A maker of welded steel frames clamps them on positioners in cells where the work, the loader and the operator take up the whole floor. It needs a six-axis arc welding robot that hangs from the cell's overhead beam and brings its own wire spool, wire feeder and torch. The torch must reach down into the frames and between their members.

The cell is full of spatter and fume, at 5 to 45 °C, and runs two shifts. Welding current, up to 350 A, must not reach the arm. A knock on the torch must stop the robot, and no axis may drop when power fails.

We are a medium-sized machine builder with machining, sheet metal, welding, moulding and paint shops. Foundries, forges, extruders, heat treaters and drive suppliers are within reach.

| Target or limit | Value |
|---|---|
| Tool load | 6 kg with the torch, centred 100 mm ahead of the flange and 50 mm aside |
| Reach, waist axis to flange face | at least 1,350 mm |
| Depth of flange face under the beam | at least 1,750 mm |
| Waist travel | at least 290° |
| Speed | three main axes 120°/s, wrist axes 240°/s |
| Width of bare arm, last 300 mm to the wrist centre | at most 170 mm |
| Repeatability | 0.1 mm |
| Runaway at full speed | main axes halted within 10° past their travel |
| Hanging mass, with full spool | at most 280 kg |
| Supply | 400 V three-phase, 4 kW |
| Beam | four M20 threads on a 320 mm square |
| Tool face | ISO 9409-1-40-4-M6 |
| Wire | 15 kg spool, ISO 544 S 300 |
| Volume | 300 a year |
| Cost to build | at most 15,000 euros |

## Design

**Getting down to the work**

Depth settles the layout first. A shoulder close under the beam, about 195 mm down, with links of 615 and 540 mm and a 100 mm hand, gets the flange only 1,450 mm down. I can lengthen the links by 300 mm or lower the shoulder.

The load case is the arm stretched level. I estimate 18 kg for the upper arm, 31 kg for the elbow with its drives and the feeder, 23 kg for the forearm, and I allow 10 kg for the hand with its full tool load. The shoulder then holds 9.81 × (18 × 0.3 + 31 × 0.615 + 23 × 0.715 + 10 × 1.3) ≈ 530 N m. A catalogue cycloidal reducer gives 600 N m rated and 1,500 peak. Shared between both links, the extra 300 mm adds at least 9.81 × (54 × 0.15 + 10 × 0.3) ≈ 109 N m, which is too much. So a fixed column 525 mm long lowers the shoulder to 720 mm, and the flange reaches 1,975 mm down.

The shoulder stands 280 mm out from the waist axis. Stretched level, the flange is at 280 + 615 + 540 + 100 = 1,535 mm. The upper arm runs beside the turret, so that the forearm stays in the waist's plane and can fold both ways past it, 135° each way.

Waist and shoulder have like drives, each a 2 kW motor of 6.4 N m and a 121:1 reducer, which turns its link at 1/120 of motor speed here. That is 768 N m before losses, and 3,000 rpm gives 150°/s. Round the waist the stretched arm has about 54 × 0.94² + 10 × 1.58² + 18 × 0.58² ≈ 79 kg m². Turret, spool and rotor add about 20, so 600 N m brings it all to 140°/s in about 0.4 s. Each reducer has its own main bearings, so I add none; the supplier must confirm them for the waist's tilting moment.

**A slim wrist**

Two 80 mm motors side by side in the forearm, inside 7 mm walls, would make it 174 mm wide. I put them behind the elbow instead, where they also balance the forearm. Two 12 mm shafts, 47 mm either side of the roll axis, run forward through a steel tube of 108 mm bore. The whole forearm rolls on this tube, and the bare wrist is 148 mm over its caps.

The tool load's centre lies √(200² + 50²) = 206 mm from the wrist centre. That is 59 N × 0.206 m ≈ 12 N m on bend, and the same on roll with the hand at right angles; the hand adds about 1. Twist needs 3 N m. Strain wave sets give 15 N m rated on bend and 11 on twist. On roll, a set with a 46:90 spur pair gives 20. Mitre gears turn the drive round the wrist. At 4,500 rpm the gearing allows about 276, 337 and 540°/s.

Repeatability rules out slack near the torch. The roll tube runs in two preloaded angular-contact bearings, the hand in another pair, and the flange in a crossed roller bearing. The roll wheel is split, and six springs press its loose half against the pinion's other flank: 6 × 48 N × 0.075 m = 21.6 N m, just over the rated torque.

The elbow motor, 1 kW, stands on the far side of its housing. Its shaft passes 4.5 mm clear of the roll tube to a 32:64 spur pair and a 61:1 cycloidal reducer, rated at 245 N m. The forearm needs about 9.81 × (23 × 0.1 + 10 × 0.7) ≈ 91 N m.

**Links at 300 a year**

Welded boxes would need jigs, stress relief and the same machining afterwards. Die-casting tools for links this size would not pay back at 300 a year. Sand casting gives hollow links with bosses where the drives sit, and asks for draft, cores and machining stock. Base and turret are iron, which is stiff and cheap. Upper arm, elbow housing and forearm are A356: iron weighs 2.7 times as much, and the 70 N m left at the shoulder allows only 12 kg more at the elbow.

The cost limit decides the alloy's condition: elbow housing and forearm are used as cast, with no heat treatment. The upper arm would carry its working load that way too. Where the upper arm is a 138 × 60 mm box with 7 mm walls, sideways bending has I ≈ 1.48 × 10⁶ mm⁴. The waist's full 1,500 N m gives 1.5 × 10⁶ × 30 / (1.48 × 10⁶) ≈ 30 MPa, against a yield of about 83. Less than that moment arrives there, which covers the rounded corners and the core's window in this section. Only a runaway's blow asks for more, so the upper arm alone is to be heat-treated, to T6; the model still has it in plain A356.

Cost also decides the roll bearings' seats. Instead of boring two seats in line through the housing, I bond in two ground steel liners on one mandrel.

The wrist's fork and hand are milled and turned from 6061, without patterns. Spur gears are hobbed from 42CrMo4; the hardening of their teeth isn't in the model yet. Motors, reducers, bearings, seals and mitre gears are bought.

**Stopping a runaway**

Each motor has a spring-applied brake. If control fails, soft buffers meet solid stops on the three main axes. The waist carries a 70 mm polyurethane sleeve on a 28 mm steel pin, which runs into a lug on the column. At full speed 99 kg m² × (2.44 rad/s)² / 2 ≈ 295 J arrive there, and I estimate 13 mm of squeeze at 194 mm radius, or about 3.8° after 1.6° of free travel. Shoulder and elbow, with 35 mm buffers, should stop about 7° and 6° past their travel. A waist motor that drives on at the reducer's peak adds up to 1,500 × 0.013 / 0.194 ≈ 100 J over that squeeze, so all three stops must be reckoned again with their motors pushing.

Without the motor's push, the waist's blow averages 295 / 0.013 × 0.194 ≈ 4,400 N m, about three times the 1,500 I took for the upper arm, and an arm that cracks overhead can fall on someone. If all of it reached the box section above, it would make 4.4 × 10⁶ × 30 / (1.48 × 10⁶) ≈ 89 MPa there, above the yield of the alloy as cast. The upper arm must therefore be heat-treated to T6 before it is machined, which lifts the yield to about 165. The blow's peak lies well above its average; how far depends on how the sleeve stiffens and the arm swings, and I haven't worked it out. Before any robot is released for building, a stress sum must show that the upper arm and the waist's pin survive this peak.

**Wire, current and cables**

A full spool at the elbow would add 16 × 0.615 × 9.81 ≈ 97 N m to the shoulder and break its rating. The spool therefore hangs on a stand at the turret, under a cover, and a conduit in a free loop leads the wire to the feeder at the elbow. In the feeder only the drive plate and the wire are live. The plate stands on 8 mm of laminate under a clear hood, and a second insulator lies under the gear motor. A laminate handle insulates the torch from its clamp. Behind the clamp sits a bought crash sensor, whose contact lies in the stop chain.

Twelve motor leads enter at the column's foot. A hollow waist reducer would let them through the middle, but its motor would then stand aside on a further gear pair. I lead them round the reducer's drum in three greased hoses, which bow as the waist turns. A hatch in the column gives access. Beyond the turret, the eight for the outer four axes run in one hose, through a sheet-metal duct on the upper arm and round the elbow.

**Building and servicing it**

The robot is built standing on its foot: base, turret, upper arm, elbow, roll tube and gears, forearm, then the wrist, closed on the bench. The torch follows, then the harness is drawn in, and feeder and spool stand go on. The axes are set with gauge pins, and last of all the robot is turned over and hung. Each motor comes off with four screws. So does the wrist, once a set screw on each of its two shafts is loosened through a plugged hole; its four screws sit in side pockets and need an angled key. The brakes come off with their motors, so before any but the waist's is unscrewed, arm and hand must hang straight down and be propped.

**Against the brief**

- Tool load: met on bend, at about 13 of 15 N m. The shoulder's 530 of 600 leaves out hoses and leads, so the dressed arm must be weighed before release; the main reducers' bearings are still to be confirmed.
- Reach and depth: met, 1,535 and 1,975 mm.
- Waist travel: met, 330°.
- Speed: met; 140°/s on the main axes, 270°/s on the slowest wrist axis.
- Arm width: met, 148 mm.
- Repeatability: to be tested.
- Runaway: to be tested; estimates are 5 to 7°, without the motors' push. The stress sum of upper arm and pin for the blow's peak is still missing.
- Mass: met on an estimate of 228 kg.
- Supply: 400 V met. All axes at rated torque and full speed together make 3.8 kW before losses, and so over 4 kW with them. The cabinet must cap their joint power, and the 4 kW is then to be tested on real weld cycles.
- Two-shift wear, heat and sealing against spatter: to be tested, the waist hoses above all.
- Beam, tool face and spool: met, with four 22 mm holes on a 320 mm square, four M6 on a 40 mm circle, and a 50 mm hub for the S 300 spool.
- Insulation: to be tested on each robot.
- Torch knock: met, by the sensor's contact in the stop chain.
- Power failure: all six motors have brakes, but their hold is to be tested; the shoulder's must bear 530 / 120 ≈ 4.4 N m.
- Cost at 300 a year: not costed; parts and shop hours must be summed against the 15,000 euros before release. As-cast alloy for elbow housing and forearm, sand castings, bonded liners and catalogue drives serve it.

Some weak spots stay open. After a full-speed blow the waist sleeve must be renewed and the upper arm, even in T6, checked for cracks. Beyond 65° of bend the torch's tail can meet the fork, so the controller bars a quarter of the twist there. It also limits roll and twist together, to spare the torch hoses. The overhead welding hose needs a balancer in the cell. The buyer must say whether the frames can be welded within these limits and the cell can take the balancer; neither answer is in.

design.py (build123d, millimetres) builds the pieces and their assembly, and ends with product, the parts list, where each made piece names the folder of its shop programs. Part 1 of 6:

FILE: design.py
"""Ceiling-hung six-axis arc welding robot, 6 kg, with its wire spool, feeder and torch."""
import functools
import math
from bisect import bisect
from dataclasses import dataclass, replace
from itertools import accumulate, cycle, zip_longest

from build123d import *


# ---- Axes. In the frame of each link z points away from the ceiling or along the forearm, and +y to the motors' side.
CEILING = 1828  # mounting face above the contact tip
SHOULDER_OUT, SHOULDER_DROP = 280, 720
UPPER_ARM, FOREARM, HAND = 615, 540, 100
SHOULDER_POSE, ELBOW_POSE = 30, 91  # upper arm below level; forearm from straight
WAIST_RANGE, SHOULDER_RANGE, ELBOW_RANGE, ROLL_RANGE, BEND_RANGE, TWIST_RANGE = 165, (-20, 135), 135, 180, 122.5, 360

# ---- Shop sizes
DRAFT = 1.5  # degrees on castings
STOCK = 3  # on cast faces that are machined
BLEND = 4  # fillets of castings
LEAD = 0.5  # lead-in of seats, spigots and shaft ends
SLIP = 0.04  # off a spigot that is put in by hand
PLAY = 0.08  # where a seat or spigot is milled, not bored or turned
TIGHT = {0: 0.005, 10: 0.01, 25: 0.012, 60: 0.03, 100: 0.02}  # interference of a bearing's pressed ring, from that diameter up; the hand's aluminium seats open 0.02 when warm
SLIDE, SNUG = 0.004, 0.005  # play of its other ring, or interference if the bearing is preloaded
PITCH = {3: 0.5, 4: 0.7, 5: 0.8, 6: 1, 8: 1.25, 10: 1.5, 12: 1.75, 16: 2}
CLEAR = {3: 3.4, 4: 4.5, 5: 5.5, 6: 6.6, 8: 9, 10: 11, 12: 13.5, 16: 17.5, 20: 22}
CAP_HEAD = {3: (5.5, 2.5), 4: (7, 3), 5: (8.5, 4), 6: (10, 5), 8: (13, 6), 10: (16, 8), 12: (18, 10), 16: (24, 14), 20: (30, 17)}  # ISO 4762: head, key
COUNTERBORE = {3: 6.5, 4: 8, 5: 10, 6: 11, 8: 15, 10: 18, 12: 20}
KEYS = {8: (2, 1.2, 1), 12: (4, 2.5, 1.8), 14: (5, 3, 2.3), 19: (6, 3.5, 2.8), 31.75: (6, 3.5, 2.8)}  # DIN 6885 by shaft: width, depth in shaft, in hub
BEARINGS = {686: (6, 13, 5), 688: (8, 16, 5), 6900: (10, 22, 6), 6901: (12, 24, 6), 6001: (12, 28, 8), 6002: (15, 32, 9),
            6804: (20, 32, 7), 6806: (30, 42, 7), 71810: (50, 65, 7), 71824: (120, 150, 16)}
PRESSED_OUTSIDE = (686, 6900, 6804, 71810)  # the others are pressed on their shafts
# Axes 4 and 5 run in angular-contact pairs, back to back. Each stack is measured, and its shims are ground 0.02 (roll) or 0.015 (bend) over the gap: about 1200 and 400 N
PRELOADED = (71810, 71824)
ROLL_SHIM, BEND_SHIM = (120.4, 128, 2), (50.4, 54.4, 0.5)  # drawn as squeezed
PIN_SLOT = 2  # the second of two dowels goes into a slot, so much longer than it is wide
ZERO_PIN, WRIST_ZERO_PIN = 8, 4  # gauge pins that set axes 1 to 3, and 4 to 6, to zero


@dataclass(frozen=True)
class Motor:
    """AC servo motor: square flange, IEC pilot and bolt circle, keyed shaft."""
    side: float
    length: float
    flange: float
    pilot: float
    circle: float
    screw: int
    shaft: int
    shaft_length: float
    seal: tuple = ()  # lip seal in its flange


@dataclass(frozen=True)
class Cycloid:
    """Cycloidal reducer; z runs from the output face into the case."""
    output: float
    output_circle: float
    output_screw: int
    flange: float
    flange_from: float
    flange_to: float
    circle: float
    screw: int
    count: int
    body: float
    length: float
    ratio: int
    o_ring: float  # its bore; it lies inside the output's screws
    output_count: int = 8
    dowels: tuple = ()  # diameter and length of the two that take the places of screws in the output

    def output_places(self, dowels=False):
        places = circle_of(self.output_circle, self.output_count, 180 / self.output_count)
        return [p for k, p in enumerate(places) if dowels == (bool(self.dowels) and 2 * k % self.output_count == 0)]


MAIN_MOTOR = Motor(105, 215, 12, 95, 115, 8, 19, 40)
ELBOW_MOTOR = Motor(95, 215, 10, 80, 100, 6, 12, 28, (12, 22, 7))
WRIST_MOTOR = Motor(80, 155, 8, 70, 90, 5, 12, 28)
ROLL_MOTOR = replace(WRIST_MOTOR, seal=ELBOW_MOTOR.seal)
PLUG_APART, PLUG_HIGH, PLUG_D, PLUG_NOSE = 24, 16, 20, 28  # the two angled plugs of a motor
MAIN_GEAR = Cycloid(125, 92, 12, 183, 21, 41, 168, 8, 12, 150, 69, 121, 62)  # axes 1 and 2
# At friction 0.12 the case's 16 M6 hold 1080 N m and its dowels 390 more, the output's 10 M8 hold 710 and its dowels 370 more; the peak is 600
ELBOW_GEAR = Cycloid(100, 70, 8, 133, 8, 26, 121, 6, 16, 108, 52, 61, 45, 12, (8, 20))
# These dowels are spring pins, counted at a quarter of their shear strength. Driven in last, they give by the tenth that the bought reducer's holes may be off
CASE_PIN, CASE_PIN_DEEP, PLAIN_WASHER = (6, 40), 12, (6.4, 12, 1.6)  # ISO 7089 M6
MAIN_WALL, MAIN_RECESS, MAIN_INPUT, MAIN_SINK = 38, 4, 35, 17  # wall between reducer and motor
ELBOW_INPUT = 20
MAIN_SEAL, ELBOW_SEAL, ROLL_SEAL = (MAIN_INPUT, 52, 7), (ELBOW_INPUT, 32, 5), (130, 150, 10)
PINION_SEAL = (16, 30, 7)  # in the floor of the elbow's gear chamber
MAIN_PORTS, ELBOW_PORTS, GREASE_WAY = [(0, -58), (0, 58)], [(0, -30), (0, 30)], 5  # grease inlet and outlet of each reducer
# Flat strain wave set, size 17, of axes 4 to 6; z = 0 is the circular spline's seat
WAVE_OD, WAVE_W, WAVE_CIRCLE, WAVE_TEETH_D, WAVE_CUP, WAVE_BOSS, WAVE_BOSS_T, WAVE_BOSS_CIRCLE, WAVE_ROOM = 60, 5, 54, 43, 7.5, 26, 2, 19, 45
WAVE_HUB, WAVE_HUB_R, WAVE_LONG_HUB = (-1, 7), 10, 10
WAVE_BORE, CUP_PIN, TWIST_PIN, CUP_PIN_PROUD = 11, (3, 10), (3, 16), 2  # the flexspline's pilot, and the three spring pins that carry its torque
SPRING_PINS = {2: (0.4, 0.45, 2.82), 3: (0.6, 0.6, 6.32), 6: (1.2, 1.3, 26.04), 8: (1.5, 1.8, 42.76)}  # ISO 8752 by diameter: wall, tapered end, kN in double shear
ROLL_WAVE, BEND_WAVE, TWIST_WAVE = 50, 80, 50
WIDE_WASHER = (6.4, 18, 1.6)  # ISO 7093 M6
PIN_D, PIN_LENGTH = 2, 12  # spring pins of the mitre gears
CIRCLIP, CIRCLIP_T = (7.6, 0.9), 0.8  # DIN 471 for 8: groove's diameter and width
GLAND_D, GLAND_THREAD, GLAND_HIGH, GLAND_HEX, GLAND_NUT = 40, 15, 38, 46, 5  # M40 x 1.5
LEADS = (8, 6, 8, 6, 8, 6, 7, 6, 7, 6, 7, 6)  # power and resolver lead of axes 1 to 6
TRUNK_D, ARM_BUNDLE_D, SUPPLY_D, OVERHEAD_D = 30, 24, 26, 34  # all twelve leads (29.4); those of axes 3 to 6 (22.2); the welding lines (24), and these in their outer hose
BUNDLE_D, WELDING_LEAD_D = 22, 14  # from the feeder to the torch; from the gland to the feeder

# ---- Base
COLUMN_R, COLUMN_WALL, COLUMN_LENGTH, COLLAR_R, COLLAR_LENGTH = 155, 8, 525, 165, 90
FOOT, FOOT_T, FOOT_CORNER, FOOT_HOLES = 390, 26, 35, 320
DECK, PEDESTAL, CONE, TROUGH = 464, (93, 101), (150, 220), 184  # a cone and a drum carry the floor of reducer 1; the harness winds in the trough round them
WELL, WELL_FLOOR = (-25, 105), (88, 100)  # between these angles the trough is deeper, so that the harness bends gently
GRIP_BOSS, GRIP_HOLE, GRIP_LENGTH = (70, 66), 45, 34  # where its hoses are gripped in the well's floor: the boss's diameter and start
WAIST_HOSE_D, WAIST_HOSE_BORE, WAIST_HOSE_CIRCLE, WAIST_HOSE_GRIP = 19, 17, 23, 0.5  # three hoses side by side, each with the four leads of two axes
HAND_HOLE, HAND_HOLE_Z, HAND_HOLE_CORNER, HAND_HOLE_RIM, HATCH_T = (104, 200), 325, 50, 18, 3.04  # on the column's far side
HAND_HOLE_PROUD = 10  # its rim stands so far off the column, and carries the stop's blow round the hole
STOP_LUG, STOP_LUG_Z, STOP_LUG_AT = 160, 452, 135  # square corner on the column's far side, which the turret's buffer meets
LIFT_EYE, FOOT_EYES = 16, [(-112, -175), (112, 175)]  # threads for swivel eyes: two in the foot and two in the turret's rim
BOX_X, BOX_Z, BOX_W, BOX_H, BOX_OPEN = -205, 108, 170, 150, (128, 112)  # connector box
PLATE_T, EARTH_X = 4.76, -54
SOCKET_APART, SOCKET_CUT, SOCKET_HOLES = 50, (36, 66), (32, 83)  # heavy connectors, size 10 B
BOARD, BOARD_T, BOARD_HOLES, BOARD_LIFT = (60, 104), 1.6, (52, 96), 30
HOLDER_T, HOLDER_LIFT, HOLDER_POSTS = 3.04, 100, [(-53, -36), (-53, 36)]  # grips the harness behind the connectors

# ---- Turret
TABLE_R, TABLE = 165, (528, 570)
NOSE_HALF, NOSE_WALL, HUB_R = 85, 9, 110
SHOULDER_BOSS, SHOULDER_FLARE = 146, (14, 56)  # boss of drive 2 inside the nose; the side wall thickens toward it by so much, over this width
NOSE = [(-25, 546, 20), (293, 546, 20), (SHOULDER_OUT, SHOULDER_DROP, HUB_R)]  # side outline: x, z, radius
BROW = [(110, 538, 13), (296, 538, 13)]
OUTLET, OUTLET_R, OUTLET_Y = (136, 586), 36, -184  # boss where the harness leaves
OUTLET_TURN = 37  # the fitting looks toward the duct
HARNESS_WAY, OUTLET_WAY, HARNESS_R, HARNESS_TURN = 45, 28, 124, 22
TUBE_SHANK, TUBE_COLLAR, TUBE_PRESS = (50, 40), (54, 2), 0.06  # guide tube: diameters and lengths
# Waist stop: a pressed-in pin in a soft sleeve, which is renewed after a blow at full speed
WAIST_PIN_R, WAIST_PIN_D, WAIST_PIN_SHANK, WAIST_PIN_PRESS, WAIST_PIN_VENT = 194, 28, (32, 40), 0.035, 8
WAIST_BUFFER_D, WAIST_BUFFER_HIGH, WAIST_BUFFER_GAP, WAIST_OVERRUN = 70, 40, 2, 1
# Shoulder stop: a steel block with a buffer on each flank, on a solid pad that joins the brow and the outlet's boss
STOP_R, BUFFER_AT, BUFFER_Y, BUFFER_SCREW = 135, 240, -114, 16
STOP_LENGTH, STOP_HIGH, STOP_PIN, STOP_PINS, STOP_PAD_R = 38, 46, (8, 20), [(0, -19), (0, 19)], 26
STOP_PIN_ZONE = 0.02  # both dowels take the blow, so the block has two round holes, held to this position
BUFFER_R, BUFFER_SPREAD, BUFFER_LIFT, OVERRUN = 132, 24, 26, 2  # middle of each buffer's face: radius, degrees from the block, height over the pad; degrees past the range at which it is met
BUFFER_D, BUFFER_LENGTH, BUFFER_STUD = 35, 30, (8, 10)
SPOOL_FOOT, SPOOL_FOOT_SIZE, SPOOL_FOOT_HOLES = (128, 618), (84, 72), (62, 50)

# ---- Upper arm: x from the shoulder, z outward from its inner face
ARM_Y, ARM_PARTING, ARM_WALL = -122, 24, 7
ARM_ROWS = [(40, 100), (130, 90), (200, 80), (310, 69), (400, 62), (480, 59), (575, 60)]  # half widths
ROOT_WALLS, HUB_RING_T = (15, 15, 10), 23  # the wall at the first rows, where it thickens toward the shoulder; the ring that reducer 2 is screwed to
ARM_THICK, SHOULDER_HUB_T, ELBOW_HUB_R, ELBOW_HUB_T = (2, 62), 70, 95, 62
LUG_R, LUG_TIP, LUG_ROOT, LUG_T = 153, 22, 50, 36  # two lugs meet the buffers: reach, widths, height
ARM_LUGS = {-1: BUFFER_AT - BUFFER_SPREAD - SHOULDER_RANGE[1] - OVERRUN, 1: BUFFER_AT + BUFFER_SPREAD - SHOULDER_RANGE[0] + OVERRUN}  # their faces
ELBOW_SCREW_SEAT, COVER_T, COVER_CIRCLE = 44, 10, 166
DUCT, DUCT_Z, DUCT_W, DUCT_H, DUCT_FLANGE, DUCT_T = (118, 386), 66, 68, 39, 52, 1.52
DUCT_SCREWS = [(x, side * 44) for x in (DUCT[0] + 22, sum(DUCT) / 2, DUCT[1] - 22) for side in (-1, 1)]
TRIM_T, TRIM_DEPTH, ARM_EARTH = 1.5, 6, (146, 24)  # rubber on the duct's ends, and the earth screw under the duct
HOSE_D, BLOCK_X, BLOCK_HALF, BLOCK_HIGH = 30, (-19, 53), 29, 56  # corrugated hose and its two split fittings
BLOCK_BEND, HOSE_Z, HOSE_GRIP = 34, 36, 0.6  # the leads' way through them, and how far they squeeze the hose
BLOCK_HOLES, BLOCK_TIES = [(16, 21.5), (16, -21.5)], [(-9, 46), (42, 10)]

# ---- Elbow housing: z along the forearm from axis 3
BARREL_R, BARREL, BARREL_CORE = 84, (-82, 148), 134
ROLL_FLOOR, ROLL_FACE = -62, (-80, -64)  # floor of the gear case, and the gears' teeth
ROLL_BEARINGS = (ROLL_FLOOR + ROLL_SHIM[2], 120)
LINER_D, LINER_LIP, BOND = 156, (142, 3), 0.1
ROLL_MODULE, ROLL_TEETH, ROLL_PINION_TEETH = 2, 90, 46
ROLL_X = ROLL_MODULE * (ROLL_TEETH + ROLL_PINION_TEETH) / 2
# The roll wheel is split, and six springs press its ring on the pinion's other flank: 6 x 48 N x 75 mm = 21.6 N m, over the axis' rated 20
BACKLASH, ROLL_SPLIT, RING_SPIGOT, RING_SPRINGS, RING_SPRING_R = 0.1, -74, 124, 6, 75
RING_SPRING = {"wire": 1.2, "outer": 8, "active_coils": 7, "free_length": 23, "fitted_length": 18}
CASE = [(0, 0, 104), (ROLL_X, 0, 60)]
CASE_FRONT, CASE_COVER_T, WAVE_BLOCK_T = -43, 12, 34
CASE_SCREWS = [(ROLL_X + 55, 0), (ROLL_X, 55), (ROLL_X, -55), (70, 76), (70, -76), (0, 99), (0, -99), (-70, 70), (-70, -70), (-99, 0)]
ELBOW_MODULE, ELBOW_TEETH, ELBOW_PINION_TEETH, ELBOW_FACE = 1.5, 64, 32, 14
ELBOW_X = -ELBOW_MODULE * (ELBOW_TEETH + ELBOW_PINION_TEETH) / 2
SIDE_Y, SIDE_PLATE_T, SIDE_RECESS, MOTOR_Y = -100, 16, 3, 86
SIDE_SCREWS = [(66, -42), (66, 42), (22, 74), (-48, 64), (-108, 0), (-70, -44)]
SIDE_DOWELS, CASE_DOWELS = [(68, 0), (-78, 38)], [(100, 58), (100, -58)]
SIDE = [(x, z, 14) for x, z in SIDE_SCREWS]
POST_Z, POST_D, POST_LENGTH, POST_SCREW, POST_RISE = 116, 25, 142, 12, 20
# Elbow stop: a buffer on each flank of the post's boss meets a steel bar on the upper arm's inner face
POST_BOSS_HALF, POST_BOSS_Z, ELBOW_BUFFER_Y, ELBOW_BUFFER_Z = 35, (97, 147), -102, 129
STOP_BAR_R, STOP_BAR_HIGH, STOP_BAR_CORNER, STOP_BAR_SCREW, STOP_BAR_HOLES, STOP_BAR_PINS = 141, 25, 4, 12, [(0, -13), (0, 13)], [(-4, -32), (-4, 32)]
LINK_T, ELBOW_BLOCK, ELBOW_BLOCK_TURN = 6.35, (-60, 152), -65
BRACKET_SCREWS = [(12, 62), (52, 62), (12, 102), (52, 102)]
TUBE_BORE, TUBE = 107.95, (-66, 154)
BELL_R, BELL = 93, (-134, -96)
SHAFT_X, SHAFT_D = 47, 12  # the two wrist shafts
TIES = [(x, y) for x in (-26, 26) for y in (-42, 42)]  # draw bell, wheel, tube and forearm together
CLOCK_PIN, CLOCK_AT = 3, (0, 57)  # dowels that line these four up
CLIP_BACK, CLIP_Z = 22, -53  # clip on the gear case, where the harness parts for the wrist motors
TIE_SEAT, TIE_OUT, TIE_LENGTH, SLEEVE_D, SLEEVE_LENGTH = -112, 11, 290, 21, 48

# ---- Forearm: z, half width, half thickness, bevel
ROOT_R, ROOT, FORE_END, FORE_WALL = 83, (150, 172), 455, 7
FORE_ROWS = [(166, 72, 62, 38), (230, 71, 56, 33), (300, 70, 51, 29), (375, 70, 48, 27), (415, 71, 46, 16), (461, 72, 45, 8)]
CORNERS = [(x, y) for x in (-61, 61) for y in (-35, 35)]
NOTCH = (53, 28, 385, 441)  # screw pockets: from x, from y, from z, to z
FORK_DOWEL = (27, 33)

# ---- Wrist: x along axis 5, from the wrist centre
FORK_BASE = FORE_END - FOREARM
FORK_HALF, FORK_GAP, CHEEK_R, FORK_ARM, FORK_FOOT, FORK_WINDOW, WINDOW_R = 70, 22, 40, 33, 45, -68, 9.525
HAND_HALF, HAND_BALL, HAND_NECK, HAND_HEAD, HAND_FACE = 21.5, 42, 21, 37, 67
CAP_R, CAP_T, CAP_CIRCLE = 40, 4, 69
TRUNNION_FLANGE, TRUNNION_PRESS, SPIGOT_PRESS = (76, 3), 0.02, 0.04  # steel trunnions carry the hand; spigots that centre a strain wave set have no play
MITRE_TEETH, MITRE_MODULE, MITRE_FACE, MITRE_MOUNT, MITRE_HUB, MITRE_BORE, MITRE_PIN = 20, 1, 4, 15.5, 14, 8, 13
MITRE_TOE = 7.8
STUB_BEARINGS, HAND_BEARINGS = (FORK_BASE, -39), (19, 52)
BEND_SEAT, TWIST_SEAT = HAND_HALF + WAVE_CUP, 69  # of the circular splines
ROLLER, FLANGE_HUB_COLLAR, FLANGE_HUB_T = (30, 55, 10), (34, 3), 6.5  # crossed roller bearing of the flange, and the hub that clamps it
ROLLER_Z = TWIST_SEAT + WAVE_CUP + FLANGE_HUB_COLLAR[1]
RING_R, RING, RING_CIRCLE = 44, (85, 97), 67
FLANGE_D, FLANGE_CIRCLE, FLANGE_RECESS = 50, 40, 25  # ISO 9409-1-40-4-M6
FLANGE_SEAL, RING_CLAMP = (FLANGE_D, 58, 4), 0.1  # lip seal; how far both rings of the roller bearing stand out of their seats
WRIST_PLUG, PILOT_SHANK = 6, 3  # grease plugs; depth of the bend flexspline's pilot in the hand

# ---- Torch: z from the tool flange
ADAPTER_R, ADAPTER_T, SENSOR_R, SENSOR_T, SENSOR_CIRCLE = 44, 11, 51, 28, 74
TORCH_LEAN, TORCH_ARM_T, TORCH_ARM_W, TORCH_ARM_REACH, TORCH_ARM_LENGTH = 3, 16, 48, (-28, 83), 115
TORCH_PIN, TORCH_KEY = (5, 12), (24, 20)  # dowels in each joint of the holder; middle and length of the handle's key
CLAMP_HALF, CLAMP_EAR, CLAMP_LENGTH, CLAMP_AT, CLAMP_SLIT = 22, 36, 70, 81, 2
HANDLE_D, HANDLE, BODY_D, BODY = 31.75, (-130, 55), 19.05, (-130, 47)  # along the torch from the clamp's middle
NECK_D, NECK_WALL, NECK_SOCKET, NECK_RUN, NECK_BEND, NECK_R = 14.287, 3, 15, (56, 26), 35, 70
NECK_SLEEVE_T, INSULATOR_LIP, INSULATOR_LAP = 1.5, 1.5, 5  # no live metal lies open between handle and nozzle
TIP_HOLDER, TIP_HOLDER_D, TIP_LENGTH, NOZZLE_D, NOZZLE, STICK_OUT = (-10, 30), 19, 22, 23, (3, 54), 12  # from the neck's end
NOZZLE_THREAD, NOZZLE_PITCH, NOZZLE_THREAD_AT, KNURL = 16, 1, (5, 15), (20, 32)

# ---- Wire supply
SPOOL_AT, SPOOL_Y = (-205, 760), 400
SPOOL_D, SPOOL_W, SPOOL_BORE, SPOOL_PIN_R, SPOOL_PIN_HOLE = 300, 103, 50.5, 44.5, 10  # ISO 544 S 300, at its widest and with its least bore
POST_BOX, SPOOL_ARM_BOX, SPOOL_ARM_PAST, GUIDE_BAR, GUIDE_LENGTH, GUIDE_TURN = (38.1, 38.1, 3), (25.4, 38.1, 2), 100, (26, 4.76), 190, 9
SPOOL_FOOT_T, BACK_T, BACK_R, HOOD_R, HOOD_H, HOOD_T = 7.94, 3.04, 160, 161, 130, 2.2
HOOD_SLOT = (48, 96)  # for the wire, open to the rim
SPINDLE_FLANGE, SPINDLE_HOLES, SPINDLE_D, SPINDLE_END, SPINDLE_THREAD, SPINDLE_THREAD_LENGTH = (76, 8), (24, 54), 25, 131, (16, 1.5), 32
SPINDLE_FLAT = 6.5  # from the axis
HUB_D, HUB_FLANGE, HUB_THREAD, HUB_ROOM, HUB_NUT, SPOOL_PIN = 50, (104, 6), (48, 2), (36, 80), (70, 10), (8, 20)  # insulating hub
# The nut sets the brake, whatever the spool's width: 70 N on the felt is about 10 N on the wire
BRAKE_T, THRUST_T, BRAKE_SPRING = 2, 3.04, {"wire": 2.5, "outer": 24, "active_coils": 4, "free_length": 29, "fitted_length": 22}
BOOM_BOX, BOOM_Y, BOOM_R, BOOM_RUNS = (25.4, 25.4, 2), 280, 76, (30, 227, 215)  # carries the welding hose round with the turret
BOOM_SPACER = (6.4, 10, 25)  # passes the far wall, so that a clip's screw doesn't crush the tube
FEEDER_AT, BRACKET_T, BRACKET_Z, BRACKET_X, BRACKET_REACH = (105, 150), 6.35, 20, (-8, 216), 204
FEEDER, FEEDER_HOLES, BULKHEAD_AT = (96, 92), (70, 66), (186, 134)
INSULATOR_T, BUSH_HOLE, BUSH_FLANGE = 4, 10, (20, 2)  # keep the welding voltage off the robot
FEEDER_NOSE, INLET_HOLE, INLET_FLANGE, CONDUIT_D = (20, 26), 26, 32, 10  # the plastic conduit runs on through the gear motor
# Only the drive plate is live. It stands on a laminate plate, under a clear hood with a lid
DECK_T, GUARD_X, GUARD_HALF, GUARD_HIGH, GUARD_T, GUARD_FLANGE, LID_T = 8, (-52, 55), 46, 96, 3, (62, 3), 3

UP = (Align.CENTER, Align.CENTER, Align.MIN)
DOWN = (Align.CENTER, Align.CENTER, Align.MAX)


# ---------------------------------------------------------------- Sketches and features

def circle_of(diameter, count, start=0):
    return [polar(diameter / 2, start + 360 * k / count) for k in range(count)]


def polar(radius, angle):
    return radius * math.cos(math.radians(angle)), radius * math.sin(math.radians(angle))


def corners_of(width, height, centre=(0, 0)):
    return [(centre[0] + a * width / 2, centre[1] + b * height / 2) for a, b in ((1, 1), (-1, 1), (-1, -1), (1, -1))]


def top(z, x=0, y=0):
    """A face that looks along +z."""
    return Plane((x, y, z), (1, 0, 0), (0, 0, 1))


def bottom(z, x=0, y=0):
    """A face that looks along -z; its second coordinate is -y."""
    return Plane((x, y, z), (1, 0, 0), (0, 0, -1))


def near(y, x=0, z=0):
    """A face that looks along -y; its coordinates are x and z."""
    return Plane((x, y, z), (1, 0, 0), (0, -1, 0))


def far(y, x=0, z=0):
    """A face that looks along +y; its coordinates are x and -z."""
    return Plane((x, y, z), (1, 0, 0), (0, 1, 0))


def right(x, y=0, z=0):
    """A face that looks along +x; its coordinates are y and z."""
    return Plane((x, y, z), (0, 1, 0), (1, 0, 0))


def left(x, y=0, z=0):
    """A face that looks along -x; its coordinates are y and -z."""
    return Plane((x, y, z), (0, 1, 0), (-1, 0, 0))


def tight(diameter):
    return max(by for size, by in TIGHT.items() if size <= diameter)


def ease(number):
    """The play of the ring that goes in last."""
    return -SNUG if number in PRELOADED else SLIDE


def journal(number):
    """The shaft of a ball bearing: k5, or g5 where it slides in."""
    return BEARINGS[number][0] + (-ease(number) if number in PRESSED_OUTSIDE else tight(BEARINGS[number][0]))


def seat(number):
    """The bore of a ball bearing: J6, in which it slides, or M6."""
    return BEARINGS[number][1] + (-tight(BEARINGS[number][1]) if number in PRESSED_OUTSIDE else ease(number))


def flipped(points):
    return [(p[0], -p[1], *p[2:]) for p in points][::-1]


def chamfered(profile):
    """The corners of a profile (r, z), where a third number chamfers that corner."""
    out = []
    for before, p, after in zip(profile[-1:] + profile[:-1], profile, profile[1:] + profile[:1]):
        if len(p) == 2:
            out.append(p)
        else:
            out += [tuple(p[i] + (q[i] - p[i]) * p[2] / math.dist(p[:2], q[:2]) for i in (0, 1)) for q in (before, after)]
    return out


def half_section(profile):
    """The sketch of a turned piece, to be revolved about z."""
    return Face(Wire.make_polygon([(r, 0, z) for r, z in chamfered(profile)]))


def hull(circles, inset=0):
    """The sketch that a band makes round circles (x, y, radius), given counter-clockwise."""
    rings = [(Vector(x, y), r - inset) for x, y, r in circles]
    pairs = list(zip(rings, rings[1:] + rings[:1]))
    normals = [math.degrees(math.atan2((b - a).Y, (b - a).X) - math.acos((ra - rb) / (b - a).length)) for (a, ra), (b, rb) in pairs]
    edges = []
    for k, ((a, ra), (b, rb)) in enumerate(pairs):
        start, sweep = normals[k - 1], (normals[k] - normals[k - 1]) % 360
        edges.append(Edge.make_three_point_arc(*(a + Vector(polar(ra, start + f * sweep)) for f in (0, 0.5, 1))))
        edges.append(Edge.make_line(a + Vector(polar(ra, normals[k])), b + Vector(polar(rb, normals[k]))))
    return Face(Wire(edges))


def rounded_box(width, height, radius, centre=(0, 0)):
    return [(x, y, radius) for x, y in corners_of(width - 2 * radius, height - 2 * radius, centre)]


def boss(circles, plane, height, edge=0):
    """A cast boss on a plane, with draft and a rounded rim."""
    outline = hull(circles) if len(circles) > 1 else Face(Wire.make_circle(circles[0][2], top(0, *circles[0][:2])))
    solid = Solid.extrude_taper(outline, Vector(0, 0, height), DRAFT)
    return plane.location * (solid.fillet(edge, solid.edges().group_by(Axis.Z)[-1]) if edge else solid)


def blend(casting, solids, radius):
    """Adds bosses to the casting that is being built, and fillets the seams."""
    before = casting.part
    add(solids)
    faces, middles = [(face, face.edges()) for face in casting.faces()], [edge @ 0.5 for edge in new_edges(before, *solids, combined=casting.part)]
    seams = [(edge, [face.normal_at(edge @ 0.5) for face, edges in faces if edge in edges]) for edge in casting.edges() if any(edge.distance_to(p) < 0.001 for p in middles)]
    fillet([edge for edge, normals in seams if len(normals) == 2 and normals[0].get_angle(normals[1]) > 8], radius)


def rod(diameter, plane, length):
    return Solid.make_cylinder(diameter / 2, length, plane)


def wedge(z0, z1, reach):
    """A slab from z0 to z1 at its edges, and thicker at y = 0: the draft of faces that stand square to the parting."""
    rise = reach * math.tan(math.radians(1.1))
    outline = [(-reach, z0), (0, z0 - rise), (reach, z0), (reach, z1), (0, z1 + rise), (-reach, z1)]
    return Solid.extrude(Face(Wire.make_polygon([(-400, y, z) for y, z in outline])), (800, 0, 0))


def slab(sketch, z0, z1, reach):
    return Solid.extrude(Pos(0, 0, z0 - 10) * sketch, (0, 0, z1 - z0 + 20)) & wedge(z0, z1, reach)


@dataclass
class Holes:
    """A pattern of round features on a face. kind: drill, tap, ream, seat (bored to H7) or pocket (milled).
    sink: counterbore (diameter, depth) or countersink (diameter,); above: metal that is cleared over the face;
    cored: the hole that is there before; island: a boss that stays in the middle; fine: the pitch, if it isn't coarse."""
    kind: str
    d: float
    depth: float
    face: Plane
    at: list = ((0, 0),)
    through: bool = False
    sink: tuple = ()
    above: float = 0
    cored: float = 0
    island: float = 0
    lead: float = 0
    fine: float = 0

    @property
    def pitch(self):
        return (self.fine or PITCH[self.d]) if self.kind == "tap" else 0

    @property
    def drill(self):
        return round(self.d - self.pitch + 0.01, 1) if self.kind == "tap" else round(self.d - (0.2 if self.d < 13 else 0.5), 1) if self.kind == "ream" else self.d

    @property
    def drilled(self):
        """How deep the drill's full diameter goes."""
        return self.depth + (0 if self.through else 1.6 * self.pitch if self.kind == "tap" else 1 if self.kind == "ream" else 0)

    def solids(self):
        r, inner = self.d / 2, self.island / 2
        mouth = [(r, self.above)]
        if len(self.sink) == 2:
            mouth = [(self.sink[0] / 2, self.above), (self.sink[0] / 2, -self.sink[1]), (r, -self.sink[1])]
        elif self.sink or self.lead:
            wide = self.sink[0] / 2 if self.sink else r + self.lead
            mouth = [(wide, 0), (r, r - wide)]
        floor = [(r, -self.depth), (inner, -self.depth)]
        if self.kind in ("drill", "tap", "ream") and not self.through:
            pilot = [(self.drill / 2, -self.depth), (self.drill / 2, -self.drilled)] if self.kind != "drill" else []
            floor = [(r, -self.depth), *pilot, (0, -self.drilled - 0.182 * self.drill)]
        tool = Solid.revolve(half_section([(inner, mouth[0][1]), *mouth, *floor]), 360, Axis.Z)
        return [self.face.location * Pos(*p) * tool for p in self.at]

    def places(self, lift=0):
        """Where its screws or pins sit: on the face or in the counterbore, or so far above."""
        return [self.face.location * Pos(*p, lift - (self.sink[1] if len(self.sink) == 2 else 0)) for p in self.at]


@dataclass
class Skim:
    """A flat that is milled on a casting: the rectangle from one corner to the other, and the metal over it."""
    face: Plane
    low: tuple
    high: tuple
    above: float = 8

    def solids(self):
        return [self.face.location * Pos(*self.low) * Solid.make_box(self.high[0] - self.low[0], self.high[1] - self.low[1], self.above)]


@dataclass
class Keyway:
    """DIN 6885 A keyway on the +x side of a shaft along z."""
    shaft: int
    z: float
    length: float

    def solids(self):
        width, depth, _ = KEYS[self.shaft]
        return [Solid.extrude(right(self.shaft / 2 - depth, 0, self.z) * slot(self.length, width), (depth + 3, 0, 0))]

    def place(self):
        return right(self.shaft / 2 - KEYS[self.shaft][1], 0, self.z).location * Rot(0, 0, 90)


@dataclass
class PinSlot:
    """The seat of a dowel, drawn out toward the dowel or spigot that it pairs with, so that their distance needn't match."""
    d: float
    depth: float
    face: Plane
    at: tuple
    toward: tuple = (0, 0)
    through: bool = False

    def outline(self):
        turn = math.degrees(math.atan2(self.at[1] - self.toward[1], self.at[0] - self.toward[0]))
        return self.face.location * Pos(*self.at) * Rot(0, 0, turn + 90) * slot(self.d + PIN_SLOT, self.d)

    def solids(self):
        return [Solid.extrude(self.outline(), -self.face.z_dir * self.depth)]


def hole_and_slot(d, depth, face, at, through=False):
    return [Holes("ream", d, depth, face, at[:1], through=through), PinSlot(d, depth, face, at[1], at[0], through)]


def slot(length, width):
    return hull([(0, (width - length) / 2, width / 2), (0, (length - width) / 2, width / 2)])


def hub_keyway(shaft, z0, z1):
    width, _, depth = KEYS[shaft]
    return Solid.make_box(shaft / 2 + depth, width, z1 - z0, top(z0, 0, -width / 2))


def screw_holes(size, depth, face, at, sunk=0, above=0):
    return Holes("drill", CLEAR[size], depth, face, at, through=True, sink=(COUNTERBORE[size], sunk) if sunk else (), above=above)


def countersunk(size, depth, face, at):
    return Holes("drill", CLEAR[size], depth, face, at, through=True, sink=(round(2.24 * size, 2),))


def grease_ports(depth, face, at=((0, 0),), **more):
    """For DIN 906 M10 x 1 plugs."""
    return Holes("tap", 10, depth, face, at, fine=1, **more)


def machine(*features):
    """Cuts features from the piece that is being built."""
    for feature in features:
        add(feature.solids(), mode=Mode.SUBTRACT)


def spur(module, teeth):
    """The sketch of an involute spur gear, 20 degrees, with a tooth on +x."""
    pitch = module * teeth / 2
    base, tip, root = pitch * math.cos(math.radians(20)), pitch + module, pitch - 1.25 * module
    involute = lambda r: math.tan(math.acos(min(base / r, 1))) - math.acos(min(base / r, 1))
    half = lambda r: math.degrees((math.pi * module - BACKLASH) / (4 * pitch) + involute(pitch) - involute(r))
    edges = []
    for k in range(teeth):
        a, step = 360 * k / teeth, 360 / teeth
        flank = lambda side: [polar(r, a + side * half(r)) for r in (root, (root + tip) / 2, tip)]
        edges += [Edge.make_three_point_arc(*flank(-1)), Edge.make_three_point_arc(flank(-1)[2], polar(tip, a), flank(1)[2]),
                  Edge.make_three_point_arc(*flank(1)[::-1]), Edge.make_line(flank(1)[0], polar(root, a + step - half(root)))]
    return Face(Wire(edges))


def tooth_gaps(module, teeth, z0, z1):
    ring = Face(Wire.make_circle(module * (teeth / 2 + 2)), [spur(module, teeth).outer_wire()])
    return Solid.extrude(Pos(0, 0, z0) * ring, (0, 0, z1 - z0))


def beam_section(x, half, z0, z1, fullness=5):
    """The outline of the upper arm at x: a superellipse whose halves lean in from the parting."""
    edges = []
    for high in (z1 - ARM_PARTING, z0 - ARM_PARTING):
        lean, turns = math.tan(math.radians(DRAFT)) * abs(high), [k * math.pi / 400 for k in range(401)]
        rise = [abs(math.sin(t)) ** (2 / fullness) if 0 < k < 400 else 0 for k, t in enumerate(turns)]
        fine = [Vector(x, (half - lean * r) * math.copysign(abs(math.cos(t)) ** (2 / fullness), math.cos(t)), ARM_PARTING + high * r) for t, r in zip(turns, rise)]
        run = [0, *accumulate((b - a).length for a, b in zip(fine, fine[1:]))]
        spots = [(bisect(run, s := run[-1] * k / 12) - 1, s) for k in range(1, 12)]
        points = [fine[0], *(fine[i] + (fine[i + 1] - fine[i]) * ((s - run[i]) / (run[i + 1] - run[i])) for i, s in spots), fine[-1]]
        ways = [Vector(0, -lean, way * high).normalized() * (run[-1] / 12) for way in (1, -1)]
        edges.append(Edge.make_spline(points, ways, parameters=list(range(13)), scale=False))
    return Wire(edges)


# ---------------------------------------------------------------- Base, sand-cast in grey iron; parting y = 0

WAIST_SEAT = TABLE[0] + MAIN_RECESS - MAIN_GEAR.flange_to
BOX_SKIRT = 24  # joins the connector box to the foot
BOX_FACE = left(BOX_X, 0, BOX_Z)
BOX_SCREWS = [(side * (BOX_W / 2 - 13), v) for side in (-1, 1) for v in (-60, 0, 60)]
FOOT_BOLTS = Holes("drill", CLEAR[20], FOOT_T + 8, bottom(0), corners_of(FOOT_HOLES, FOOT_HOLES), through=True)
FOOT_DOWELS = Holes("ream", 8, FOOT_T + 6, bottom(0), [(x, y) for x in (-70, 70) for y in (-178, 178)], through=True)  # two take dowels to the beam
FOOT_SPOTS = Holes("pocket", 34, 0, top(FOOT_T), FOOT_BOLTS.at, above=5)
DECK_SCREWS = Holes("tap", MAIN_GEAR.screw, WAIST_SEAT - DECK, top(WAIST_SEAT), circle_of(MAIN_GEAR.circle, MAIN_GEAR.count, 15), through=True)
HARNESS_AT, WAIST_ZERO = polar(HARNESS_R, HARNESS_TURN), polar(COLUMN_R, STOP_LUG_AT)
HATCH_FACE, HATCH = far(COLUMN_R + HAND_HOLE_PROUD, 0, HAND_HOLE_Z), tuple(side + 2 * HAND_HOLE_RIM for side in HAND_HOLE)
HATCH_SCREWS = [(side * (HAND_HOLE[0] + HAND_HOLE_RIM) / 2, row * HAND_HOLE[1] / 2) for side in (-1, 1) for row in (-1, 0, 1)]
BASE_CUTS = [
    Skim(bottom(0), (-FOOT / 2, -FOOT / 2), (FOOT / 2, FOOT / 2)),
    FOOT_BOLTS,
    FOOT_DOWELS,
    Holes("tap", LIFT_EYE, FOOT_T + 6, bottom(0), FOOT_EYES, through=True),
    Skim(top(COLUMN_LENGTH), (-STOP_LUG - 4, -4), (4, STOP_LUG + 4)),
    Holes("pocket", 2 * COLUMN_R + 4, 0, top(COLUMN_LENGTH), above=STOCK, cored=2 * (COLUMN_R - COLUMN_WALL)),
    Holes("ream", ZERO_PIN, 12, top(COLUMN_LENGTH), [WAIST_ZERO]),
    Holes("pocket", 204, 0, top(WAIST_SEAT), above=STOCK + 1, cored=MAIN_GEAR.body - 2 * STOCK),
    Holes("seat", MAIN_GEAR.body + PLAY, WAIST_SEAT - DECK + 1, top(WAIST_SEAT), through=True, cored=MAIN_GEAR.body - 2 * STOCK, lead=LEAD),
    DECK_SCREWS,
    Skim(BOX_FACE, (-BOX_W / 2, -BOX_H / 2), (BOX_W / 2, BOX_H / 2 + BOX_SKIRT)),
    Holes("tap", 5, 13, BOX_FACE, BOX_SCREWS),
    Skim(HATCH_FACE, (-HATCH[0] / 2 - 2, -HATCH[1] / 2 - 4), (HATCH[0] / 2 + 2, HATCH[1] / 2 + 4)),
    Holes("tap", 5, 11, HATCH_FACE, HATCH_SCREWS),
]
# The buffer runs into a round-ended way, so that its blow goes along the column's wall
BUFFER_WAY_DEEP, BUFFER_WAY_TURN = COLUMN_LENGTH - TABLE[0] + WAIST_BUFFER_HIGH + WAIST_BUFFER_GAP, 35


def buffer_ways():
    with BuildSketch(top(COLUMN_LENGTH)) as ways:
        for side in (-1, 1):
            with BuildLine(mode=Mode.PRIVATE):
                track = CenterArc((0, 0), WAIST_PIN_R, STOP_LUG_AT + side * (180 - WAIST_RANGE - WAIST_OVERRUN), side * BUFFER_WAY_TURN)
            SlotArc(track, WAIST_BUFFER_D + 2 * WAIST_BUFFER_GAP)
    return ways.sketch


@functools.cache
def base_outside():
    lean = FOOT / 2 * math.tan(math.radians(DRAFT))
    foot = [(x - math.copysign(lean, x), y, r) for x, y, r in rounded_box(FOOT, FOOT, FOOT_CORNER)]
    foot = [(FOOT / 2 - FOOT_CORNER, 0, FOOT_CORNER), *foot[:2], (FOOT_CORNER - FOOT / 2, 0, FOOT_CORNER), *foot[2:]]
    box = rounded_box(90, BOX_H + BOX_SKIRT, 8, (BOX_X - STOCK - 1 + 45, BOX_Z - BOX_SKIRT / 2))
    lug = rounded_box(STOP_LUG, COLUMN_LENGTH + 9 - STOP_LUG_Z, 7, (-STOP_LUG / 2, (COLUMN_LENGTH + 9 + STOP_LUG_Z) / 2))
    with BuildPart() as casting:
        revolve(half_section([(0, 10), (COLLAR_R, 10), (COLLAR_R, COLLAR_LENGTH), (COLUMN_R, COLLAR_LENGTH + 14), (COLUMN_R, COLUMN_LENGTH + 9), (0, COLUMN_LENGTH + 9)]), Axis.Z)
        add(boss(flipped(lug), far(0), STOP_LUG, 6))
        add(wedge(0, COLUMN_LENGTH + 4, COLLAR_R + 1), mode=Mode.INTERSECT)
        blend(casting, [slab(hull(foot), -2, FOOT_T + 1, FOOT / 2 + 1)], BLEND)
        blend(casting, [boss(box, near(0), BOX_W / 2, 5) + boss(flipped(box), far(0), BOX_W / 2, 5)], BLEND)
        blend(casting, [boss(rounded_box(HATCH[0] + 2, HATCH[1] + 2, 20), HATCH_FACE.offset(-38), 38 + STOCK)], BLEND - 1)
    return casting.part


def well(inner, outer, floor, brim, past=0):
    """A sector from a floor up to the cone, so many degrees past the well's ends."""
    section = half_section([(inner, floor, BLEND), (outer, floor, BLEND), (outer, brim), (inner, brim)])
    return Rot(0, 0, WELL[0] - past) * Solid.revolve(section, WELL[1] - WELL[0] + 2 * past, Axis.Z)


@functools.cache
def base_room():
    """The core: column, connector box, and the trough round the drum, with its well, its hand hole and the harness's way into it."""
    inner, bore, wide, lug_tip = COLUMN_R - COLUMN_WALL, MAIN_GEAR.body / 2 - STOCK, COLLAR_R - COLUMN_WALL, math.hypot(STOP_LUG, STOP_LUG)
    with BuildPart() as core:
        revolve(half_section([(0, -40), (wide, -40), (wide, COLLAR_LENGTH - 4), (inner, COLLAR_LENGTH + 10), (inner, CONE[0]), (PEDESTAL[0], CONE[1]), (PEDESTAL[0], DECK), (bore, DECK),
                              (bore, WAIST_SEAT + STOCK), (PEDESTAL[1], WAIST_SEAT + STOCK), (PEDESTAL[1], CONE[1] + 6), (inner - 12, TROUGH), (inner, TROUGH), (inner, COLUMN_LENGTH + 2),
                              (lug_tip, COLUMN_LENGTH + 2), (lug_tip, COLUMN_LENGTH + 45), (0, COLUMN_LENGTH + 45)]), Axis.Z)
        add([well(PEDESTAL[0] + 1, COLLAR_R, WELL_FLOOR[0], CONE[1], 4), rod(GRIP_BOSS[0], top(GRIP_BOSS[1], *HARNESS_AT), GRIP_LENGTH - 2)], mode=Mode.SUBTRACT)
        add([well(PEDESTAL[1], inner, WELL_FLOOR[1], CONE[1] + 6), rod(GRIP_HOLE, top(GRIP_BOSS[1] - 5, *HARNESS_AT), GRIP_LENGTH + 15)])
        with BuildSketch(HATCH_FACE.offset(35)):
            RectangleRounded(*HAND_HOLE, HAND_HOLE_CORNER)
        extrude(amount=-70)
        with BuildSketch(BOX_FACE.offset(35)):
            RectangleRounded(*BOX_OPEN, 10)
        extrude(amount=-120)
    return core.part


def make_base():
    with BuildPart() as base:
        add(base_outside())
        add(base_room(), mode=Mode.SUBTRACT)
        machine(*BASE_CUTS, FOOT_SPOTS)
        extrude(buffer_ways(), BUFFER_WAY_DEEP, dir=(0, 0, -1), mode=Mode.SUBTRACT)
    return base.part


# ---------------------------------------------------------------- Turret, sand-cast in grey iron; parting y = 0

def drive_cuts(gear_face, motor_face):
    """The wall between a main reducer and its motor."""
    return [
        Holes("seat", MAIN_GEAR.output + PLAY, MAIN_RECESS, gear_face, lead=LEAD),
        Holes("seat", MAIN_SEAL[1], MAIN_SEAL[2], gear_face.offset(-MAIN_RECESS), lead=LEAD),
        Holes("pocket", MAIN_INPUT + 5, MAIN_WALL - MAIN_SEAL[2], gear_face.offset(-MAIN_RECESS - MAIN_SEAL[2]), through=True),
        Holes("pocket", 147, 0, motor_face, above=STOCK + 1),
        Holes("seat", MAIN_MOTOR.pilot, 4, motor_face, lead=LEAD),
        screw_holes(MAIN_GEAR.output_screw, MAIN_WALL, motor_face, MAIN_GEAR.output_places(), sunk=MAIN_SINK),
        Holes("tap", MAIN_MOTOR.screw, 16, motor_face, circle_of(MAIN_MOTOR.circle, 4, 45)),
        grease_ports(10, motor_face, MAIN_PORTS),
        Holes("drill", GREASE_WAY, MAIN_WALL, motor_face, MAIN_PORTS, through=True),
    ]


SHOULDER_AXIS = (SHOULDER_OUT, SHOULDER_DROP)
SHOULDER_MOTOR_Y = MAIN_RECESS + MAIN_WALL - NOSE_HALF
STOP_FACE = Plane(near(BUFFER_Y, *SHOULDER_AXIS).location * Rot(0, 0, BUFFER_AT) * Pos(STOP_R, 0))  # x points away from axis 2
SHOULDER_ZERO, TURRET_ZERO = (polar(128, ARM_LUGS[1] + 7 + turn) for turn in (0, SHOULDER_RANGE[0]))  # through a lug of the upper arm, when this stands at the start of its range
OUTLET_FACE = Plane(near(OUTLET_Y, *OUTLET).location * Rot(0, 0, OUTLET_TURN))
PAD_Y = NOSE_HALF + 5
WAIST_CUTS = drive_cuts(bottom(TABLE[0]), top(TABLE[1]))
SHOULDER_CUTS = drive_cuts(near(-NOSE_HALF, *SHOULDER_AXIS), far(SHOULDER_MOTOR_Y, *SHOULDER_AXIS))
TABLE_HOLES = Holes("tap", 10, TABLE[1] - TABLE[0] + 2, bottom(TABLE[0]), circle_of(240, 4)[1:], through=True)  # they hold the casting on its fixture; plugs then keep spatter out of the trough
EYE_FACES = [near(2 - TABLE_R, 0, TABLE[0] + 20), far(TABLE_R - 2, 0, TABLE[0] + 20)]
STOP_DOWELS = Holes("ream", STOP_PIN[0], STOP_PIN[1] / 2, STOP_FACE, STOP_PINS)
WAIST_PIN_SEAT = Holes("seat", *WAIST_PIN_SHANK, bottom(TABLE[0], *polar(WAIST_PIN_R, STOP_LUG_AT + 180)), lead=LEAD)
TURRET_EARTH = Holes("tap", 6, 12, OUTLET_FACE, [(BLOCK_X[0] - 8, 0)])
JAW_FLAT = Skim(top(OUTLET[1] + OUTLET_R - 2, OUTLET[0]), (-OUTLET_R, OUTLET_Y - 1), (OUTLET_R, BUFFER_Y - STOCK - 1))  # on the outlet's boss, for the vise

TURRET_CUTS = [
    Skim(bottom(TABLE[0]), (-TABLE_R, -TABLE_R), (320, 190)),
    Holes("pocket", 190, 0, near(-NOSE_HALF, *SHOULDER_AXIS), above=STOCK + 1),
    *WAIST_CUTS, *SHOULDER_CUTS, TABLE_HOLES,
    Holes("seat", TUBE_SHANK[0], TABLE[1] - TABLE[0], bottom(TABLE[0], *HARNESS_AT), through=True, lead=LEAD),
    Skim(near(OUTLET_Y, *OUTLET), (-OUTLET_R - 3, -OUTLET_R - 3), (OUTLET_R + 3, OUTLET_R + 3), STOCK + 1),
    Holes("tap", 6, 11, OUTLET_FACE, BLOCK_HOLES),
    TURRET_EARTH,
    WAIST_PIN_SEAT,
    Holes("ream", ZERO_PIN, TABLE[1] - TABLE[0] + 2, bottom(TABLE[0], *WAIST_ZERO), through=True),
    Holes("ream", ZERO_PIN, NOSE_WALL + 5, near(-NOSE_HALF, *SHOULDER_AXIS), [TURRET_ZERO], through=True),
    *(cut for face in EYE_FACES for cut in (Holes("pocket", 36, 0, face, above=STOCK), Holes("tap", LIFT_EYE, 27, face))),
    Holes("pocket", 78, 0, STOP_FACE, above=STOCK + 1),
    Holes("tap", BUFFER_SCREW, 28, STOP_FACE),
    STOP_DOWELS,
    Skim(far(PAD_Y, *SPOOL_FOOT), (-46, -38), (46, 38), STOCK + 1),
    Holes("tap", 8, PAD_Y - NOSE_HALF + NOSE_WALL + 3, far(PAD_Y, *SPOOL_FOOT), corners_of(*SPOOL_FOOT_HOLES), through=True),
]


def stop_pad():
    """Its outline runs from the brow round the stop block to the outlet's boss."""
    ends = [STOP_FACE.from_local_coords((0, side * STOP_PAD_R)) for side in (1, -1)]
    return [(OUTLET[0], 552, 14), (262, 552, 14), *((end.X, end.Z, STOP_PAD_R + 2) for end in ends), (*OUTLET, STOP_PAD_R)]


@functools.cache
def turret_outside():
    with BuildPart() as casting:
        add([boss(NOSE, near(0), NOSE_HALF - 2, 12), boss(flipped(NOSE), far(0), NOSE_HALF - 2, 12)])
        add(slab(Face(Wire.make_circle(TABLE_R)), TABLE[0] - 2.5, TABLE[1] - 2, TABLE_R + 1))
        add(boss([(*SHOULDER_AXIS, 94)], near(-40), NOSE_HALF + STOCK - 40))
        add(boss([(x, z + 1, r + 2) for x, z, r in BROW], near(0), -OUTLET_Y - 8, 5))
        blend(casting, [boss([(*OUTLET, OUTLET_R + 4), (OUTLET[0], 560, 26)], near(-30), -OUTLET_Y - 36, 4)], 2 * BLEND)
        add(boss([(*OUTLET, OUTLET_R)], near(-150), -OUTLET_Y + STOCK - 150))
        add(boss(stop_pad(), near(-60), -BUFFER_Y + STOCK - 60, 3))
        blend(casting, [boss(flipped(rounded_box(SPOOL_FOOT_SIZE[0] + 6, SPOOL_FOOT_SIZE[1] + 2, 10, SPOOL_FOOT)), far(60), PAD_Y + STOCK - 60)], BLEND)
    return casting.part


@functools.cache
def turret_room():
    """The core: the hollow nose, open at the back for motor 1 and at the far side for motor 2, and the flared way to the outlet."""
    half = NOSE_HALF - 2 - NOSE_WALL
    way = [(0, half - 1), (OUTLET_WAY / 2 + 4, half - 1), (OUTLET_WAY / 2 + 1, half + 4), (OUTLET_WAY / 2, half + 10), (OUTLET_WAY / 2, 30 - OUTLET_Y), (0, 30 - OUTLET_Y)]
    r, crown, (rise, run) = SHOULDER_BOSS / 2, -SHOULDER_MOTOR_Y - STOCK, SHOULDER_FLARE
    shoulder = [(0, crown), (r, crown), (r, half - rise, BLEND), (r + run, half), (0, half)]
    with BuildPart() as core:
        extrude(near(half) * hull(NOSE, NOSE_WALL + 2), 2 * half, dir=(0, -1, 0))
        add(rod(2 * TABLE_R - 2 * NOSE_WALL, top(500), TABLE[1] - 500), mode=Mode.SUBTRACT)
        add(near(0, *SHOULDER_AXIS).location * Solid.revolve(half_section(shoulder), 360, Axis.Z), mode=Mode.SUBTRACT)
        with BuildSketch(top(TABLE[1], 10)):
            RectangleRounded(190, 2 * half - 0.2, 20)
        extrude(amount=170)
        add(rod(140, top(TABLE[1] - 1), STOCK + 1), mode=Mode.SUBTRACT)
        add(rod(162, far(0, *SHOULDER_AXIS), NOSE_HALF + 35))
        add(near(0, *OUTLET).location * Solid.revolve(half_section(way), 360, Axis.Z))
    return core.part


def make_turret():
    with BuildPart() as turret:
        add(turret_outside())
        add(turret_room(), mode=Mode.SUBTRACT)
        machine(*TURRET_CUTS, JAW_FLAT)
    return turret.part


# ---------------------------------------------------------------- Upper arm, sand-cast in A356

ELBOW_SEAT = ELBOW_GEAR.flange_to - SIDE_Y + SIDE_PLATE_T - SIDE_RECESS + ARM_Y
ARM_ELBOW_SCREWS = screw_holes(ELBOW_GEAR.screw, ELBOW_SCREW_SEAT - ELBOW_SEAT, top(ELBOW_SCREW_SEAT, UPPER_ARM), circle_of(ELBOW_GEAR.circle, ELBOW_GEAR.count, 180 / ELBOW_GEAR.count))
ARM_ELBOW_PINS = Holes("ream", CASE_PIN[0], ARM_ELBOW_SCREWS.depth, ARM_ELBOW_SCREWS.face, circle_of(ELBOW_GEAR.circle, 2), through=True)
ARM_WINDOW = DUCT[1] - 65
ARM_DRAINS = Holes("drill", CLEAR[6], ARM_THICK[0] + ARM_WALL + 1, bottom(0), corners_of(50, 24, (ARM_WINDOW, 0)), through=True)  # they take the screws of the fixture too
ELBOW_ZERO = polar(COVER_CIRCLE / 2, 195)  # under the cover, into the elbow plate when the forearm stands square
ARM_EARTH_THREAD = Holes("tap", 6, DUCT_Z - ARM_THICK[1] + max(ROOT_WALLS) + 1, top(DUCT_Z), [ARM_EARTH], through=True)
STOP_BAR_FACE = bottom(0, UPPER_ARM - STOP_BAR_R)
STOP_BAR_DOWELS = Holes("ream", STOP_PIN[0], STOP_PIN[1] / 2, STOP_BAR_FACE, STOP_BAR_PINS)
ARM_CUTS = [
    Holes("pocket", 2 * LUG_R + 30, 0, bottom(0), above=STOCK + 1, cored=MAIN_GEAR.body - 2 * STOCK),
    Holes("seat", MAIN_GEAR.body + PLAY, 24, bottom(0), through=True, cored=MAIN_GEAR.body - 2 * STOCK, lead=LEAD),
    Holes("tap", MAIN_GEAR.screw, 18, bottom(0), circle_of(MAIN_GEAR.circle, MAIN_GEAR.count, 15)),
    Holes("pocket", 2 * ELBOW_HUB_R + 22, 0, bottom(0, UPPER_ARM), above=STOCK + 1, cored=130),
    Holes("pocket", 2 * ELBOW_HUB_R + 10, 0, top(ELBOW_HUB_T, UPPER_ARM), above=STOCK + 1, cored=140),
    Holes("pocket", ELBOW_GEAR.flange + 4, ELBOW_SEAT, bottom(0, UPPER_ARM), cored=ELBOW_GEAR.body - 2 * STOCK),
    Holes("seat", ELBOW_GEAR.body + PLAY, ELBOW_SCREW_SEAT - ELBOW_SEAT, bottom(ELBOW_SEAT, UPPER_ARM), through=True, cored=ELBOW_GEAR.body - 2 * STOCK, lead=LEAD),
    Holes("seat", 146, ELBOW_HUB_T - ELBOW_SCREW_SEAT, top(ELBOW_HUB_T, UPPER_ARM), cored=ELBOW_GEAR.body - 2 * STOCK, lead=LEAD),
    ARM_ELBOW_SCREWS,
    ARM_ELBOW_PINS,
    Holes("tap", 4, 11, top(ELBOW_HUB_T, UPPER_ARM), circle_of(COVER_CIRCLE, 4, 45)),
    Skim(top(DUCT_Z), (DUCT[0] - 4, -DUCT_FLANGE - 4), (DUCT[1] + 4, DUCT_FLANGE + 4)),
    Holes("tap", 5, 9, top(DUCT_Z), DUCT_SCREWS),
    ARM_EARTH_THREAD,
    ARM_DRAINS,
    Holes("ream", ZERO_PIN, LUG_T, bottom(0), flipped([SHOULDER_ZERO]), through=True),
    Holes("ream", ZERO_PIN, ELBOW_HUB_T, bottom(0, UPPER_ARM), flipped([ELBOW_ZERO]), through=True),
    Holes("pocket", 124, 0, STOP_BAR_FACE, above=STOCK + 1),
    Holes("tap", STOP_BAR_SCREW, 21, STOP_BAR_FACE, STOP_BAR_HOLES),
    STOP_BAR_DOWELS,
]


def arm_beam(core=False):
    rows = zip_longest(ARM_ROWS[:-1], ROOT_WALLS, fillvalue=ARM_WALL) if core else [(row, 0) for row in ARM_ROWS]
    return Solid.make_loft([beam_section(x, half - wall, ARM_THICK[0] + wall, ARM_THICK[1] - wall) for (x, half), wall in rows])


def hub(circles, height, edge):
    """A drum of the upper arm, with draft both ways from the parting."""
    return boss(circles, top(ARM_PARTING), height - ARM_PARTING, edge) + boss(flipped(circles), bottom(ARM_PARTING), ARM_PARTING + STOCK)
